A builder of small machine tools needs a ball screw with a flanged nut for a feed axis. It turns the drive's rotation into straight travel of a slide, which must reverse under cutting load without lost motion. When wear brings play back, a fitter must be able to take it out on the bench without running the nut off the screw. The axis works behind covers, in oil mist and fine chips, and is greased by hand through an M6 connection.

The screw turns in 7004 bearings (20 mm bore), seated on two outward-facing shoulders 365 mm apart. KM4 locknuts (M20 × 1) clamp a 110 mm stack of bearings, sleeves and drive hub at one end and a 50 mm stack at the other. The hub's 6 × 6 × 45 mm key is centred 63 mm from its shoulder. The fitter holds the screw with a 12 mm spanner.

The nut enters a 40 mm H7 bore, 80 mm deep, in the slide and is held by four M6 screws at 40 × 36 mm, the 40 mm lying across. Around the axis its flange has 34 mm of room to each side, 28 mm above and 40 mm below, and 22 mm in front of the slide's face.

The maker turns, mills and grinds in batches. It has no thread grinder and no steady for long work.

| Target or limit | Value |
|---|---|
| Yearly volume | 1,000 |
| Usable stroke | at least 240 mm |
| Rapid travel | 12 m/min |
| Working thrust, either way | 3 kN |
| Peak thrust, either way | 8.5 kN |
| Drive torque at 3 kN, steady | at most 3.2 N m |
| Play at reversal | none |
| Travel at 3 kN before overhaul | at least 150 km |
| Mass | at most 2.8 kg |

The designer's answer:

## What the slide asks of the screw

Thrust acts both ways, so each bearing shoulder and each direction of the nut must carry 8.5 kN. Torque and rapid travel pull the lead in opposite directions. The 40 mm bore limits everything that surrounds the balls.

## Choosing the track

1. **Lead: 5 mm, right-handed.** At 90% efficiency, 3 kN takes 3000 × 0.005 / (2π × 0.9) = 2.65 N m, plus an estimated 0.2 N m of preload drag. A 10 mm lead would need 5.3 N m before drag. A 4 mm lead would need 3,000 rpm for 12 m/min. On a 25.5 mm ball circle that gives a speed factor of 76,500, above the 70,000 usually allowed for this kind of screw. With 5 mm it is 2,400 × 25.5 = 61,200.

2. **Screw: 25 mm, solid.** A 32 mm screw with the same balls would leave about 2 mm of nut wall inside the 40 mm bore and weigh nearly 0.9 kg more. At 25 mm the nut keeps 5.6 mm outside its track, and the screw still forms a shoulder for a 20 mm bearing.

3. **Balls: 3.175 mm.** The shaft groove is 3.4 mm wide at the crest, which leaves a 1.6 mm land. The same groove scaled for a 3.969 mm ball would leave less than 0.8 mm.

4. **Groove: a Gothic arch of 1.65 mm radius.** The ball touches it at about 45°, so it carries thrust well and has a defined contact on each flank.

## Bringing the balls back inside a 40 mm bore

5. **Six one-turn circuits, each closed by a deflector.** A lengthwise return hole of 3.4 mm would leave only 1.1 mm of metal on either side, which would harden right through. A deflector instead sits in a window in the wall and lifts the balls over the shaft's crest. The ball centre rises 1.5 mm to a radius of 14.25 mm, so the ball clears the crest by 0.16 mm at its middle and about 0.02 mm at its edges, with 0.21 mm to spare under the channel roof.

6. **Three circuits in each nut, 120° apart.** Each holds 25 balls, 79.4 mm of balls in a path longer than 80.1 mm. At least 270° of each turn carries load, or about 54 balls a nut. At 8.5 kN each takes 8500 / (54 × sin 45°) = 223 N.

## Removing play, and removing it again later

7. **Two nuts pushed apart by a ground spacer.** Oversized balls in one nut would also remove play, but renewing them means taking the nut off the screw. A spring between the nuts would give way above its own force. A 3 kN spring would raise drag from 0.2 to about 0.8 N m and the total to 3.45 N m. The spacer is solid. It is ground 6 µm thicker than the gap at which play vanishes, for an estimated 0.75 kN of preload.

8. **The spacer is in halves.** Backing the plain nut off half a turn opens the 4 mm gap to 6.5 mm, and the 5.5 mm thick halves lift out sideways. A 0.75 mm recess in each nut centres them in use. Wear is taken up with a new, thicker pair, while both nuts stay on the screw.

9. **A key links the nuts.** At peak thrust the plain nut passes on 8500 × 0.005 / 2π = 6.8 N m. At the key's 18.2 mm radius that is 372 N, or 50 MPa in shear across its tapped hole. The housing keeps the key in, and a screw in its M2.5 thread jacks it out.

## Fitting the slide and the stroke

10. **Nut: 88 mm long, with 70 mm inside the slide.** The flanged nut's barrel is 40 mm g6. The plain nut is 39.8 mm, so only one nut locates in the bore.

11. **Flange: 60 mm square, 18 mm thick, shifted 5 mm down.** Centred, it would reach 30 mm above the axis, where there are 28 mm. The thickness takes the M6 grease port and the wiper screws one behind the other. Counterbores 6.5 mm deep sink the bolt heads.

12. **Groove open at the drive end, with a collar at the other.** The nut winds on from the drive end. It can travel 272.5 mm between the drive-side bearing and the collar. The slide's 80 mm bore reaches 10 mm past the nut toward that bearing, which leaves 262.5 mm, so 240 mm keeps 11 mm at each end for limit switches. The collar is no stop for drive force.

13. **Wipers: nylon, with the thread's form in the bore.** They clear the shaft by 0.1 mm, scrape chips from the groove and hold grease in.

## Hard tracks without a thread grinder

14. **Shaft from bar already induction-hardened 2 mm deep.** Hardening after cutting would bend the shaft and move a groove that cannot then be ground. The groove is 1.36 mm deep and stays in the hard layer. The 20 mm journals lie 2.5 mm below the surface, so threads and keyway are cut in soft core.

15. **Nuts of 16MnCr5, carburized after cutting.** Windows, keyway and tapped holes are made soft. The tracks keep stock and are lapped hard.

## Making

- **Shaft:** turned between centres, groove hard-turned, keyway and 12 mm square milled, track lapped, journals and shoulders ground. This asks for centre holes, wheel undercuts and a 22 mm neck where the groove runs out.
- **Nuts:** turned and grooved in one chucking, milled, tapped, carburized, lapped, then ground true to the track. The flanged nut needs an undercut at the barrel's root.
- **Spacer:** C45, turned from tube, milled to halves and ground in pairs. Its end faces stand outermost.
- **Link key:** C45, milled, tapped and ground to suit the hardened keyway.
- **Deflectors:** 42CrMo4, metal injection moulded. 6,000 a year justify a mould, and the channel opens along the pull.
- **Wipers:** PA6, turned from tube.
- **Bought:** 150 balls; two M3 × 4 and two M3 × 12 cone-point set screws; one M6 × 6 grease plug.

## Assembly

1. Glue three deflectors into each nut from the bore.
2. Set the balls in grease over a sleeve.
3. Wind the far wiper, then the flanged nut, onto the shaft from the drive end.
4. Lay in the spacer halves and wind on the plain nut until the keyways line up. Regrind the halves until the drag is right.
5. Press in the link key.
6. Wind in the near wiper and tighten the four set screws.
7. Measure drag and lead, grease, and plug the port.

## Check against the brief

| Target | Verdict |
|---|---|
| 1,000 a year | Batch processes chosen; lapping time and cost still to be worked out |
| Stroke 240 mm | Met: 262.5 mm between extremes |
| 12 m/min | To be tested: 2,400 rpm, speed factor 61,200 |
| 3 kN working thrust | To be tested with the lapped tracks |
| 8.5 kN peak | To be tested on the tracks. Nut barrel about 17 MPa (500 mm² beside the windows). The M6 screws take 2.1 kN each; their class and tightening are to be set |
| Torque 3.2 N m | To be tested: 2.85 N m estimated |
| No play | To be tested after the spacer is ground |
| 150 km | To be tested: an estimated 9.8 kN rating gives (9.8/3)³ = 35 million turns, 174 km |
| Mass 2.8 kg | Met: about 2.5 kg, of which the shaft is 1.75 kg |
| Flange room | Met: 30 of 34 mm to each side, 25 of 28 above, 35 of 40 below, 18 of 22 in front |
| M6 greasing | Open: the port is in the flange's side, with 4 mm of room outside it. Ask the buyer how a grease gun gets there, or move the port |
| Shaft ends | Shoulders, hub key and 12 mm square are as asked. The threads lack a slot for the KM4 nuts' tab washers: add it or choose another lock |

Weak spots that remain:

- **Lapping decides the result.** Track finish, lead accuracy and even preload all depend on a lap that follows the helix, and remain to be proven.
- **The shaft bends under the tool.** Between centres, 10 N at mid-length moves it 10 × 575³ / (48 × 210,000 × 12,100) = 0.016 mm, so finishing cuts must be very light.
- **The drive-end shoulder is interrupted.** The open groove takes about a quarter of its seat and leaves some 75 mm², or 113 MPa at peak thrust. The locknut's clamping force has yet to be set and added.
- **Preload is modest.** Above about 2.1 kN, and so at the 3 kN working thrust, the idle nut's balls go slack until the thrust falls again. Keeping them loaded takes 3 / 2.83 = 1.06 kN of preload; a thicker spacer and its drag must be worked out before release.
- **The wipers do not touch.** Fine dust and mist can pass the 0.1 mm gap. A run among fine chips must show whether the tracks stay clean; if not, the wipers need a touching lip.
- **The screw does not hold itself.** The motor or a brake must hold the slide.
- **The offset flange wastes bar.** It needs stock of about 92 mm diameter.

design.py (build123d, millimetres) builds the pieces and their assembly, and ends with product, the parts list, where each made piece names the folder of its shop programs. Its other words: bodies: what moves as one, the first standing still; joins: how the copies of a body hold; joints: a tree, each at 0 in the pose drawn; stops: copies that meet at the end of a range; order: each copy with the way it comes from, and how far; show: about six seconds of the product at work; stands: false if it is held, hung or bolted down; mounted: what a wall, door or bench holds; comes_out: pulls right out; part_of: the larger machine; yearly: how many are made in a year; spec: the ratings, loads, sizes and flows of such a product.

FILE: design.py
"""Ball screw 25 x 5, right-handed, with a preloaded double nut, a square flange and deflector return."""
from math import cos, radians, sin, tan

from build123d import *

# Every made piece but the key has the screw's axis as its Z axis.

# Ball track: chased, then lapped and polished in the hard state instead of thread-ground
LEAD, SHAFT_D = 5, 25
BALL_D, BALL_CIRCLE, BALLS = 3.175, 25.5, 25  # 1/8 inch balls, graded to suit each nut; so many a circuit
ARCH_R, CONTACT = 1.65, 45  # Gothic arch, square to the helix; a ball bears at this angle once the play is out
ARCH_END = 75  # degrees up from the root; from there a chamfer runs to the crest
END_PLAY = 0.01  # of one nut alone
PRELOAD = END_PLAY / 2 + 0.003  # the spacer, ground to suit, pushes each nut so far out of step: 0.75 kN
CROSSING, LIFT = 35, 1.5  # a ball crosses the crest within +-35 degrees and rises so far
TRACK_R = BALL_CIRCLE / 2

# Shaft, from the keyed end
LENGTH = 575
JOURNAL_D = 20  # h6; bearings 7004 seat on the shoulders, 6204 or 7204 on the spacer ring of their support unit
LOCK_PITCH, LOCK_CHAMFER, RELIEF_W = 1, 0.8, 3  # M20 x 1, for KM4 locknuts
JOURNAL_FROM, THREAD_FROM, THREAD_TO = 15, 120, 472
NECK_D, COLLAR_FROM, COLLAR_TO = 22, 480, 485
JOURNAL_TO, SQUARE_FROM = 530, 560
SQUARE_AF, SQUARE_D = 12, 16
SQUARE_R = 3  # the flats run out toward the shoulder
KEYWAY_AT, KEYWAY_L, KEYWAY_W, KEYWAY_DEPTH = 57, 45, 6, 3.5  # DIN 6885 A 6 x 6 x 45
CENTRE_PILOT_D, CENTRE_D, CENTRE_PILOT_DEPTH = 2, 4.25, 4.5  # centre holes DIN 332 A
CENTRE_DEPTH = CENTRE_D / 2 / tan(radians(30))
UNDERCUT_W, UNDERCUT_DEPTH = 2, 0.3  # run-out for the grinding wheel at both bearing shoulders
EDGE, FINE_EDGE = 0.5, 0.2

# Nut
HOUSING_D = 40  # the slide's bore, H7
BARREL_D = HOUSING_D - 0.02  # g6
PLAIN_D = HOUSING_D - 0.2  # clear of the housing, so that only the flanged nut locates
BORE_D = 26
PLAIN_L, NUT_GAP, BARREL_L = 35, 4, 31
FLANGE_W, FLANGE_T, FLANGE_OFFSET = 60, 18, 5  # the square's middle lies below the axis
COVE_W, COVE_H, COVE_R, COVE_ROOT_D = 3.3, 4.2, 1.5, 38.2  # grinding undercut round the barrel's root
COVE_DEPTH = 0.15  # of its ring in the flange's face, as deep as a round insert reaches
BOLT_GRID, BOLT_D, BOLT_CHAMFER_D = (40, 36), 6.6, 8  # ISO 273 for M6
COUNTERBORE_D, COUNTERBORE_DEPTH = 11, 6.5  # for ISO 4762 M6
PORT_D, PORT_DEPTH, PORT_AT, PASSAGE_D, PLUG_L = 6, 8, 38, 5, 6  # grease port M6
FLANGED_L = BARREL_L + FLANGE_T
JOINT_AT, FLANGED_FROM = PLAIN_L + NUT_GAP / 2, PLAIN_L + NUT_GAP
NUT_L = FLANGED_FROM + FLANGED_L

# Spacer and link key: with the key drawn and the plain nut backed off, the spacer's halves lift out sideways
SPACER_D, SPACER_RIM_W, SPACER_HOLE_D, SPACER_HOLE_DEPTH, SPACER_HOLE_ANGLE = 39.6, NUT_GAP - 0.4, 2, 4, -45
RECESS_D, RECESS_DEPTH = 36, 0.75  # in each nut's face: it centres the halves and shuts them in
SPACER_T, SPIGOT_D = NUT_GAP + 2 * RECESS_DEPTH, RECESS_D - 0.1
SPACER_BORE_D, SEAM = 28, 0.2  # the halves meet under the key and opposite it
KEY_L, KEY_W, KEY_H, KEY_FLOOR, KEY_ANGLE = 20, 5, 3, 16.7, 60  # sizes of DIN 6885-3 A
KEY_SEAT_L, KEY_SEAT_W = KEY_L + 0.4, KEY_W - 0.02  # P9; the key is ground to suit the hardened seat, and the housing shuts it in
JACK_D, JACK_PITCH = 2.5, 0.45  # M2.5 through the key: a screw bears on the spacer and lifts the key out
NOTCH_W, NOTCH_FLOOR = KEY_W + 0.2, KEY_FLOOR - 0.1

# Deflectors: three a nut, each a turn and a third further along the helix
WINDOW_L, WINDOW_W, WINDOW_SLANT, FIRST_WINDOW = 17, 6.5, 25, 14
WINDOW_STEP, NUT_STEP = 480, 2400  # degrees along the helix
PLAIN_WINDOWS = [k * WINDOW_STEP for k in range(3)]
FLANGED_WINDOWS = [NUT_STEP + angle for angle in PLAIN_WINDOWS]
GLUE_GAP, DRAFT, SUNK = 0.08, 0.5, 0.2
CHANNEL_R, CHANNEL_DRAFT, CREST_GAP = 1.8, 4, 0.2
LEAD_IN, LEAD_IN_R = 10, 1.55  # over +-10 degrees at each mouth the channel narrows on into the nut's track
LUG_R, LUG_ANGLE = 1.58, 12  # lugs seat in the idle groove and so line the channel up with the track

# Wipers
SEAT_D, SEAT_DEPTH = 33, 5.5
WIPER_T, WIPER_GAP = 5, 0.1
SET_D, SET_FROM_END, SET_ANGLES = 3, 2.5, (0, 180)  # M3
SHORT_SET_L, LONG_SET_L = 4, 12
SET_PITCH, POINT_D = 0.5, 0.75  # ISO 4027, cone point of 90 degrees
SPOT_D, PILOT_D, PILOT_DEPTH = 2.2, 1, 1.5  # seats for the points in the wiper
PIN_D, PIN_DEPTH, PIN_CIRCLE, PIN_ANGLE = 1.5, 2, 29, 165  # hole to turn the wiper by; it marks the second seat
WIPER_D, WIPER_SUNK = SEAT_D - WIPER_GAP, SEAT_DEPTH - WIPER_T
POINT_L = (SET_D - POINT_D) / 2
SET_TIP = (WIPER_D - SPOT_D + POINT_D) / 2

NUT_AT, SHAFT_TURN = 240, -54
AXIS_HEIGHT = FLANGE_W / 2 + FLANGE_OFFSET

# Height at which each piece's groove crosses its own +X
PHASE = FIRST_WINDOW + LEAD / 2
SHAFT_PHASE = (NUT_AT + PHASE + LEAD * SHAFT_TURN / 360) % LEAD
PLAIN_PHASE = (PHASE - PRELOAD) % LEAD
FLANGED_PHASE = (PHASE + PRELOAD - FLANGED_FROM) % LEAD
WIPER_PHASE = (PHASE - WIPER_SUNK) % LEAD

STANDING = (Align.CENTER, Align.CENTER, Align.MIN)
HANGING = (Align.CENTER, Align.CENTER, Align.MAX)


def polar(r, angle, z=0):
    return Vector(r * cos(radians(angle)), r * sin(radians(angle)), z)


def arch(angle, gap=0):
    """A point of the Gothic arch, angle degrees up from its root: X deep from the ball circle, Y off the middle."""
    return polar(ARCH_R - gap, angle) - polar(ARCH_R - BALL_D / 2, CONTACT) + (0, END_PLAY / 4)


def groove_turn(side, gap=0):
    """One turn of the ball groove; side is -1 in the shaft and 1 in a nut."""
    knee = arch(ARCH_END, gap)
    with BuildPart() as turn:
        with BuildLine() as path:
            helix = Helix(LEAD, LEAD, TRACK_R)
        with BuildSketch(Plane(helix @ 0, x_dir=(side, 0, 0), z_dir=helix % 0)):
            with BuildLine():
                ThreePointArc((arch(0, gap).X, 0), arch(CONTACT, gap), knee)
                Polyline(knee, (0, knee.X + knee.Y), (0, 0))
                mirror(about=Plane.XZ)
            make_face()
        sweep(path=path.line, is_frenet=True)
    return turn.part


def leads(phase, start, end):
    """A place for each turn of a groove that runs right through from start to end."""
    first = start - (start - phase) % LEAD - LEAD
    return [Pos(Z=first + k * LEAD) for k in range(int((end - first) / LEAD + 1.5))]


def window_place(angle):
    """Where a circuit lies in the nut; its deflector points along +X."""
    return Pos(Z=FIRST_WINDOW + LEAD * angle / 360) * Rot(Z=angle)


def ball_centre(angle):
    """A point of a circuit, angle degrees on from the middle of its deflector."""
    over = radians(90) * sin(radians(90) * max(-1, min(1, angle / CROSSING)))
    return polar(TRACK_R + LIFT * cos(over), angle, LEAD * (angle / 360 - sin(over) / 2))


def radial(r, angle, z):
    """A place whose Z points away from the axis."""
    return Rot(Z=angle) * Pos(r, 0, z) * Rot(Y=90)


def land(r, start, end, bevel=EDGE):
    """Outline of a length of shaft that is chamfered at both ends."""
    return [(r - bevel, start), (r, start + bevel), (r, end - bevel), (r - bevel, end)]


def make_shaft():
    journal, crest, neck = JOURNAL_D / 2, SHAFT_D / 2, NECK_D / 2
    relief, undercut = journal - LOCK_CHAMFER, journal - UNDERCUT_DEPTH
    turn = groove_turn(-1)
    with BuildPart() as shaft:
        with BuildSketch(Plane.XZ):
            Polygon(
                (0, 0), *land(journal, 0, JOURNAL_FROM - RELIEF_W, LOCK_CHAMFER), (relief, JOURNAL_FROM),
                *land(journal, JOURNAL_FROM, THREAD_FROM - UNDERCUT_W, UNDERCUT_DEPTH), (undercut, THREAD_FROM),
                *land(crest, THREAD_FROM, THREAD_TO), (neck, THREAD_TO), (neck, COLLAR_FROM),
                *land(crest, COLLAR_FROM, COLLAR_TO, FINE_EDGE), (undercut, COLLAR_TO),
                *land(journal, COLLAR_TO + UNDERCUT_W, JOURNAL_TO, UNDERCUT_DEPTH), (relief, JOURNAL_TO),
                *land(journal, JOURNAL_TO + RELIEF_W, SQUARE_FROM, LOCK_CHAMFER),
                (SQUARE_D / 2, SQUARE_FROM), (SQUARE_D / 2, LENGTH), (0, LENGTH), align=None)
        revolve(axis=Axis.Z)
        # Square for a spanner
        for angle in (45, 135):
            with BuildSketch(Plane((0, 0, SQUARE_FROM + SQUARE_D), x_dir=(0, 0, 1), z_dir=polar(1, angle))):
                with GridLocations(0, SQUARE_AF + SQUARE_D, 1, 2):
                    RectangleRounded(2 * SQUARE_D, SQUARE_D, SQUARE_R)
            extrude(amount=SQUARE_D / 2, both=True, mode=Mode.SUBTRACT)
        # Keyway for the drive hub
        with BuildSketch(radial(journal, 0, KEYWAY_AT)):
            SlotOverall(KEYWAY_L, KEYWAY_W)
        extrude(amount=-KEYWAY_DEPTH, mode=Mode.SUBTRACT)
        # Centre holes
        with Locations(Pos(), Pos(Z=LENGTH) * Rot(X=180)):
            Cone(CENTRE_D / 2, 0, CENTRE_DEPTH, align=STANDING, mode=Mode.SUBTRACT)
            Cylinder(CENTRE_PILOT_D / 2, CENTRE_PILOT_DEPTH, align=STANDING, mode=Mode.SUBTRACT)
        # Ball groove, open at the keyed end, running out in the neck
        with Locations(*leads(SHAFT_PHASE, THREAD_FROM, THREAD_TO)):
            add(turn, mode=Mode.SUBTRACT)
    return shaft.part


def nut_from(blank, start, phase, windows):
    """Cuts ball groove, windows, lead-ins and link keyway into a blank that begins at start in the double nut."""
    turn, channel = groove_turn(1), return_channel()
    places = [Pos(Z=-start) * window_place(angle) for angle in windows]
    with BuildPart() as nut:
        add(blank)
        with Locations(*leads(phase, 0, blank.bounding_box().max.Z)):
            add(turn, mode=Mode.SUBTRACT)
        with BuildSketch(*[place * Plane.YZ.location for place in places]):
            SlotOverall(WINDOW_L, WINDOW_W, rotation=-WINDOW_SLANT)
        extrude(amount=BARREL_D, mode=Mode.SUBTRACT)
        with Locations(*places):
            add(channel, mode=Mode.SUBTRACT)
        with BuildSketch(radial(KEY_FLOOR, KEY_ANGLE, JOINT_AT - start)):
            SlotOverall(KEY_SEAT_L, KEY_SEAT_W)
        extrude(amount=2 * KEY_H, mode=Mode.SUBTRACT)
    return nut.part


def make_plain_nut():
    with BuildPart() as blank:
        Cylinder(PLAIN_D / 2, PLAIN_L, align=STANDING)
        with Locations(Rot(X=180)):
            CounterBoreHole(BORE_D / 2, SEAT_D / 2, SEAT_DEPTH)
        ends = blank.edges().filter_by(GeomType.CIRCLE).group_by(Axis.Z)
        chamfer(ends[0] + ends[-1], EDGE)
        with Locations((0, 0, PLAIN_L)):
            Hole(RECESS_D / 2, RECESS_DEPTH)
        with Locations(*[radial(PLAIN_D / 2, angle, SET_FROM_END) for angle in SET_ANGLES]):
            Hole(SET_D / 2, PLAIN_D / 4)
    return nut_from(blank.part, 0, PLAIN_PHASE, PLAIN_WINDOWS)


def make_flanged_nut():
    with BuildPart() as blank:
        Cylinder(BARREL_D / 2, BARREL_L, align=STANDING)
        with BuildSketch(Plane.XY.offset(BARREL_L)) as flange:
            with Locations((0, FLANGE_OFFSET)):
                Rectangle(FLANGE_W, FLANGE_W)
            chamfer(flange.vertices(), EDGE)
        extrude(amount=FLANGE_T)
        with BuildSketch(Plane.XZ), Locations(((COVE_ROOT_D + COVE_H) / 2, BARREL_L + COVE_DEPTH - COVE_W / 2)):
            RectangleRounded(COVE_H, COVE_W, COVE_R)
        revolve(axis=Axis.Z, mode=Mode.SUBTRACT)
        with Locations((0, 0, FLANGED_L)):
            CounterBoreHole(BORE_D / 2, SEAT_D / 2, SEAT_DEPTH)
        ends = blank.edges().filter_by(GeomType.CIRCLE).group_by(Axis.Z)
        chamfer(ends[0] + ends[-1], EDGE)
        Hole(RECESS_D / 2, RECESS_DEPTH)
        # Bolt holes
        with Locations((0, 0, FLANGED_L)), GridLocations(*BOLT_GRID, 2, 2):
            CounterBoreHole(BOLT_D / 2, COUNTERBORE_D / 2, COUNTERBORE_DEPTH)
        with Locations((0, 0, BARREL_L)), GridLocations(*BOLT_GRID, 2, 2):
            Cone(BOLT_CHAMFER_D / 2, 0, BOLT_CHAMFER_D / 2, align=STANDING, mode=Mode.SUBTRACT)
        # Wiper screws and grease port
        with Locations(*[radial(FLANGE_W / 2, angle, FLANGED_L - SET_FROM_END) for angle in SET_ANGLES]):
            Hole(SET_D / 2, FLANGE_W / 4)
        with Locations(radial(FLANGE_W / 2, 180, PORT_AT)):
            CounterBoreHole(PASSAGE_D / 2, PORT_D / 2, PORT_DEPTH, FLANGE_W / 2)
    return nut_from(blank.part, FLANGED_FROM, FLANGED_PHASE, FLANGED_WINDOWS)


def make_spacer():
    """One half of the ring; the key lies at its +X end."""
    with BuildPart() as spacer:
        Cylinder(SPIGOT_D / 2, SPACER_T)
        chamfer(spacer.edges().filter_by(GeomType.CIRCLE), FINE_EDGE)
        Cylinder(SPACER_D / 2, SPACER_RIM_W)
        Hole(SPACER_BORE_D / 2)
        with Locations(radial(NOTCH_FLOOR, 0, 0)):
            Box(KEY_L, NOTCH_W, 2 * KEY_H, align=STANDING, mode=Mode.SUBTRACT)
        split(bisect_by=Plane.ZX.offset(SEAM / 2))
        # Hole for a pin that turns the notch into line, or lifts the half out
        with Locations(radial(SPACER_D / 2, KEY_ANGLE - SPACER_HOLE_ANGLE, 0)):
            Hole(SPACER_HOLE_D / 2, SPACER_HOLE_DEPTH)
    return spacer.part


def return_channel():
    """The S-shaped room through which the balls cross the crest, open toward the shaft and tapered at both ends."""
    end = CROSSING + LEAD_IN
    with BuildPart() as channel:
        for angle in range(-end, end + 1, 5):
            radius = LEAD_IN_R + (CHANNEL_R - LEAD_IN_R) * min(1, (end - abs(angle)) / (2 * LEAD_IN))
            shoulder = polar(radius, CHANNEL_DRAFT)
            foot = shoulder + polar(1.5 * LIFT, CHANNEL_DRAFT - 90)
            ahead = ball_centre(angle + 0.1) - ball_centre(angle - 0.1)
            with BuildSketch(Plane(ball_centre(angle), x_dir=Vector(1, 0, 0).cross(ahead), z_dir=ahead)):
                with BuildLine():
                    ThreePointArc(shoulder, (0, radius), (-shoulder.X, shoulder.Y))
                    Polyline(shoulder, foot, (-foot.X, foot.Y), (-shoulder.X, shoulder.Y))
                make_face()
        loft()
    return channel.part


def deflector_blank():
    """The plug that fills a window, with two lugs that keep it from being pushed out."""
    with BuildPart() as plug:
        with BuildSketch(Plane.YZ.offset(SHAFT_D / 3)):
            SlotOverall(WINDOW_L - 2 * GLUE_GAP, WINDOW_W - 2 * GLUE_GAP, rotation=-WINDOW_SLANT)
        extrude(amount=BARREL_D / 3, taper=DRAFT)
        with Locations(*[polar(TRACK_R, side * LUG_ANGLE, side * LEAD * (0.5 + LUG_ANGLE / 360)) for side in (1, -1)]):
            Sphere(LUG_R)
        Cylinder(BARREL_D / 2 - SUNK, WINDOW_L, rotation=(0, 0, 180), mode=Mode.INTERSECT)
        Cylinder(SHAFT_D / 2 + CREST_GAP, WINDOW_L, rotation=(0, 0, 180), mode=Mode.SUBTRACT)
    return plug.part


def make_deflector():
    plug, channel = deflector_blank(), return_channel()
    with BuildPart() as deflector:
        add(plug)
        add(channel, mode=Mode.SUBTRACT)
    return deflector.part


def make_wiper():
    lip = groove_turn(-1, WIPER_GAP)
    with BuildPart() as wiper:
        Cylinder(SEAT_D / 2, 8 * LEAD)
        Hole(SHAFT_D / 2 + WIPER_GAP)
        with Locations(*leads(WIPER_PHASE, 0, WIPER_T)):
            add(lip)
        Cylinder(WIPER_D / 2, WIPER_T, align=STANDING, mode=Mode.INTERSECT)
        with Locations(*[radial(WIPER_D / 2, angle, SET_FROM_END - WIPER_SUNK) for angle in SET_ANGLES]):
            CounterSinkHole(PILOT_D / 2, SPOT_D / 2, PILOT_DEPTH, 90)
        with Locations(polar(PIN_CIRCLE / 2, PIN_ANGLE)):
            Hole(PIN_D / 2, PIN_DEPTH)
    return wiper.part


def make_ball():
    with BuildPart() as ball:
        Sphere(BALL_D / 2)
    return ball.part


def make_link_key():
    with BuildPart() as key:
        with BuildSketch():
            SlotOverall(KEY_L, KEY_W)
        extrude(amount=KEY_H)
        Hole(JACK_D / 2)
    return key.part


def make_set_screw(d, length, point):
    """ISO 4026 or ISO 4027, by the length of its point."""
    with BuildPart() as screw:
        Cylinder(d / 2, length, align=HANGING)
        chamfer(screw.edges().sort_by(Axis.Z)[0], point)
        with BuildSketch():
            RegularPolygon(d / 4, 6, major_radius=False)
        extrude(amount=-0.4 * d, mode=Mode.SUBTRACT)
    return screw.part


SCREW = Plane((0, 0, AXIS_HEIGHT), x_dir=(1, 0, 0), z_dir=(0, 1, 0)).location
NUT = SCREW * Pos(Z=NUT_AT)
CIRCUITS = [NUT * window_place(angle) for angle in PLAIN_WINDOWS + FLANGED_WINDOWS]
LOOP = Spline([ball_centre(angle - CROSSING) for angle in range(0, 360, 5)], periodic=True)
BALL_PLACES = [circuit * Pos(LOOP @ (k / BALLS)) for circuit in CIRCUITS for k in range(BALLS)]

if __name__ == "__main__":
    deflector, ball, wiper, spacer = make_deflector(), make_ball(), make_wiper(), make_spacer()
    short_screw, long_screw = make_set_screw(SET_D, SHORT_SET_L, POINT_L), make_set_screw(SET_D, LONG_SET_L, POINT_L)
    assembly = Compound(children=[
        SCREW * Rot(Z=SHAFT_TURN) * make_shaft(),  # Shaft-1
        NUT * Pos(Z=FLANGED_FROM) * make_flanged_nut(),  # Flanged nut-1
        NUT * make_plain_nut(),  # Plain nut-1
        *[NUT * Pos(Z=JOINT_AT) * Rot(Z=KEY_ANGLE) * Rot(X=over) * spacer for over in (0, 180)],  # Spacer
        NUT * radial(KEY_FLOOR, KEY_ANGLE, JOINT_AT) * make_link_key(),  # Link key-1
        *[place * deflector for place in CIRCUITS],  # Deflector
        *[place * ball for place in BALL_PLACES],  # Ball
        NUT * Pos(Z=WIPER_SUNK) * wiper,  # Wiper-1
        NUT * Pos(Z=NUT_L - WIPER_SUNK) * Rot(X=180) * wiper,  # Wiper-2
        *[NUT * radial(SET_TIP + SHORT_SET_L, a, SET_FROM_END) * short_screw for a in SET_ANGLES],  # Short set screw
        *[NUT * radial(SET_TIP + LONG_SET_L, a, NUT_L - SET_FROM_END) * long_screw for a in SET_ANGLES],  # Long set screw
        NUT * radial(FLANGE_W / 2, 180, FLANGED_FROM + PORT_AT) * make_set_screw(PORT_D, PLUG_L, PORT_D / 10),  # Grease plug-1
    ])

ON_AXIS = [0, NUT_AT, AXIS_HEIGHT]
STROKE = [NUT_AT + NUT_L - WIPER_SUNK - COLLAR_FROM, NUT_AT - THREAD_FROM]  # of the shaft through the nut


def from_bore(copy, place, inward):
    """The step that brings a copy along the bore and then outward to its place."""
    way = Vector(-place.position.X, 0, AXIS_HEIGHT - place.position.Z).normalized()
    return {"put": [copy], "path": [list(way * inward), [0, -NUT_L, 0]]}


def loaded(nut, circuits):
    """The steps that fill a nut with its deflectors and, in grease, its balls."""
    return [{"put": [nut]},
            *[from_bore(f"Deflector-{c + 1}", CIRCUITS[c] * Pos(X=TRACK_R), TRACK_R) for c in circuits],
            *[from_bore(f"Ball-{k + 1}", BALL_PLACES[k], 2 * BALL_D) for c in circuits for k in range(c * BALLS, (c + 1) * BALLS)]]


def wiper_screw(length):
    return {"bought": f"set screw ISO 4027 M{SET_D}x{length} with locking patch", "material": "steel", "finish": "blackened steel",
            "threads": [{"male": True, "d": SET_D, "pitch": SET_PITCH, "from": [0, 0, 0], "to": [0, 0, POINT_L - length]}]}


def outward(angle, length=1):
    """A move away from the axis, at an angle of the nut."""
    x, y, _ = polar(length, angle)
    return [x, 0, -y]


def wound_on(copy):
    return {"put": [copy], "from": [0, -1, 0], "travel": NUT_AT + NUT_L + LEAD, "lead": LEAD, "at": ON_AXIS}


product = {
    "name": "Ball screw 25 x 5 with square-flanged double nut",
    "yearly": 1000,
    "part_of": "feed axis of a machine tool",
    "pieces": {
        "Shaft": {"folder": "shaft", "material": "hardened shaft steel", "finish": "steel"},  # induction hardened, 60 HRC to 2 deep
        "Flanged nut": {"folder": "flanged_nut", "material": "case-hardening steel 16MnCr5", "finish": "steel"},
        "Plain nut": {"folder": "plain_nut", "material": "case-hardening steel 16MnCr5", "finish": "steel"},
        "Spacer": {"folder": "spacer", "material": "steel C45", "finish": "steel"},
        "Deflector": {"folder": "deflector", "material": "alloy steel 42CrMo4", "finish": "blackened steel"},
        "Wiper": {"folder": "wiper", "material": "PA6", "finish": "#4a4038 plastic"},
        "Ball": {"bought": f"BALL {BALL_D}"},
        "Link key": {"folder": "link_key", "material": "steel C45", "finish": "steel"},
        "Short set screw": wiper_screw(SHORT_SET_L),
        "Long set screw": wiper_screw(LONG_SET_L),
        "Grease plug": {"bought": f"ISO4026 M{PORT_D}x{PLUG_L}", "finish": "blackened steel"},  # sealed and locked by thread sealant
    },
    "bodies": {"nut": ["Flanged nut-1"], "shaft": ["Shaft-1"]},
    "joins": [
        ["Link key-1", "Flanged nut-1", "press"], ["Link key-1", "Plain nut-1", "press"],
        *[[f"Deflector-{k}", "Plain nut-1", "glue"] for k in (1, 2, 3)],
        *[[f"Deflector-{k}", "Flanged nut-1", "glue"] for k in (4, 5, 6)],
    ],
    "joints": [{"name": "feed", "type": "screw", "on": "nut", "moves": "shaft", "at": ON_AXIS, "axis": [0, 1, 0],
                "pitch": LEAD, "range": [360 * end / LEAD for end in STROKE], "comes_out": True}],
    # The machine's limit switches end the stroke; the collar only meets the wiper's lip and takes no drive force
    "stops": [{"joint": "feed", "at": 360 * STROKE[0] / LEAD, "between": ["Shaft-1", "Wiper-2"]}],
    # A sleeve keeps the balls in each half until it is on the shaft, and the spacer is tried and reground; both are left out
    "order": [
        {"group": "flanged half", "steps": loaded("Flanged nut-1", (3, 4, 5))},
        {"group": "plain half", "steps": loaded("Plain nut-1", (0, 1, 2))},
        {"put": ["Shaft-1"]},
        wound_on("Wiper-2"),
        wound_on("@flanged half"),
        *[{"put": [f"Spacer-{k}"], "path": [[0, -2 * RECESS_DEPTH, 0], outward(KEY_ANGLE + side, 40)]} for k, side in ((1, 90), (2, -90))],
        wound_on("@plain half"),
        {"put": ["Link key-1"], "from": outward(KEY_ANGLE), "travel": 30},
        wound_on("Wiper-1"),
        {"put": ["Short set screw-1", "Long set screw-1"], "from": [1, 0, 0], "travel": 30},
        {"put": ["Short set screw-2", "Long set screw-2", "Grease plug-1"], "from": [-1, 0, 0], "travel": 30},
    ],
    "show": [{"move": {"feed": 360 * turns}, "seconds": seconds} for turns, seconds in ((-16, 1.7), (12, 3), (0, 1.3))],
    "mounted": ["Flanged nut-1"],
    "stands": False,
    "spec": {
        "size": [LENGTH, FLANGE_W, FLANGE_W],
        "grams": 2500,
        "mates": [["Shaft-1", "keyed shaft 20"], ["Shaft-1", "shaft seat 6204"],
                  ["Flanged nut-1", "spigot 40 g6"], ["Flanged nut-1", "holes 40 x 36"], ["Flanged nut-1", "M6"],  # barrel, bolts, grease port
                  ["Shaft-1", "KM 4 thread", [0, JOURNAL_FROM - RELIEF_W, AXIS_HEIGHT], [0, -1, 0]],
                  ["Shaft-1", "KM 4 thread", [0, JOURNAL_TO + RELIEF_W, AXIS_HEIGHT], [0, 1, 0]]],
        "loads": [{"on": "Shaft-1", "newtons": 9770, "way": [0, way, 0], "at": [0, shoulder, AXIS_HEIGHT]}  # dynamic rating, each way
                  for way, shoulder in ((1, THREAD_FROM), (-1, COLLAR_TO))],
    },
}
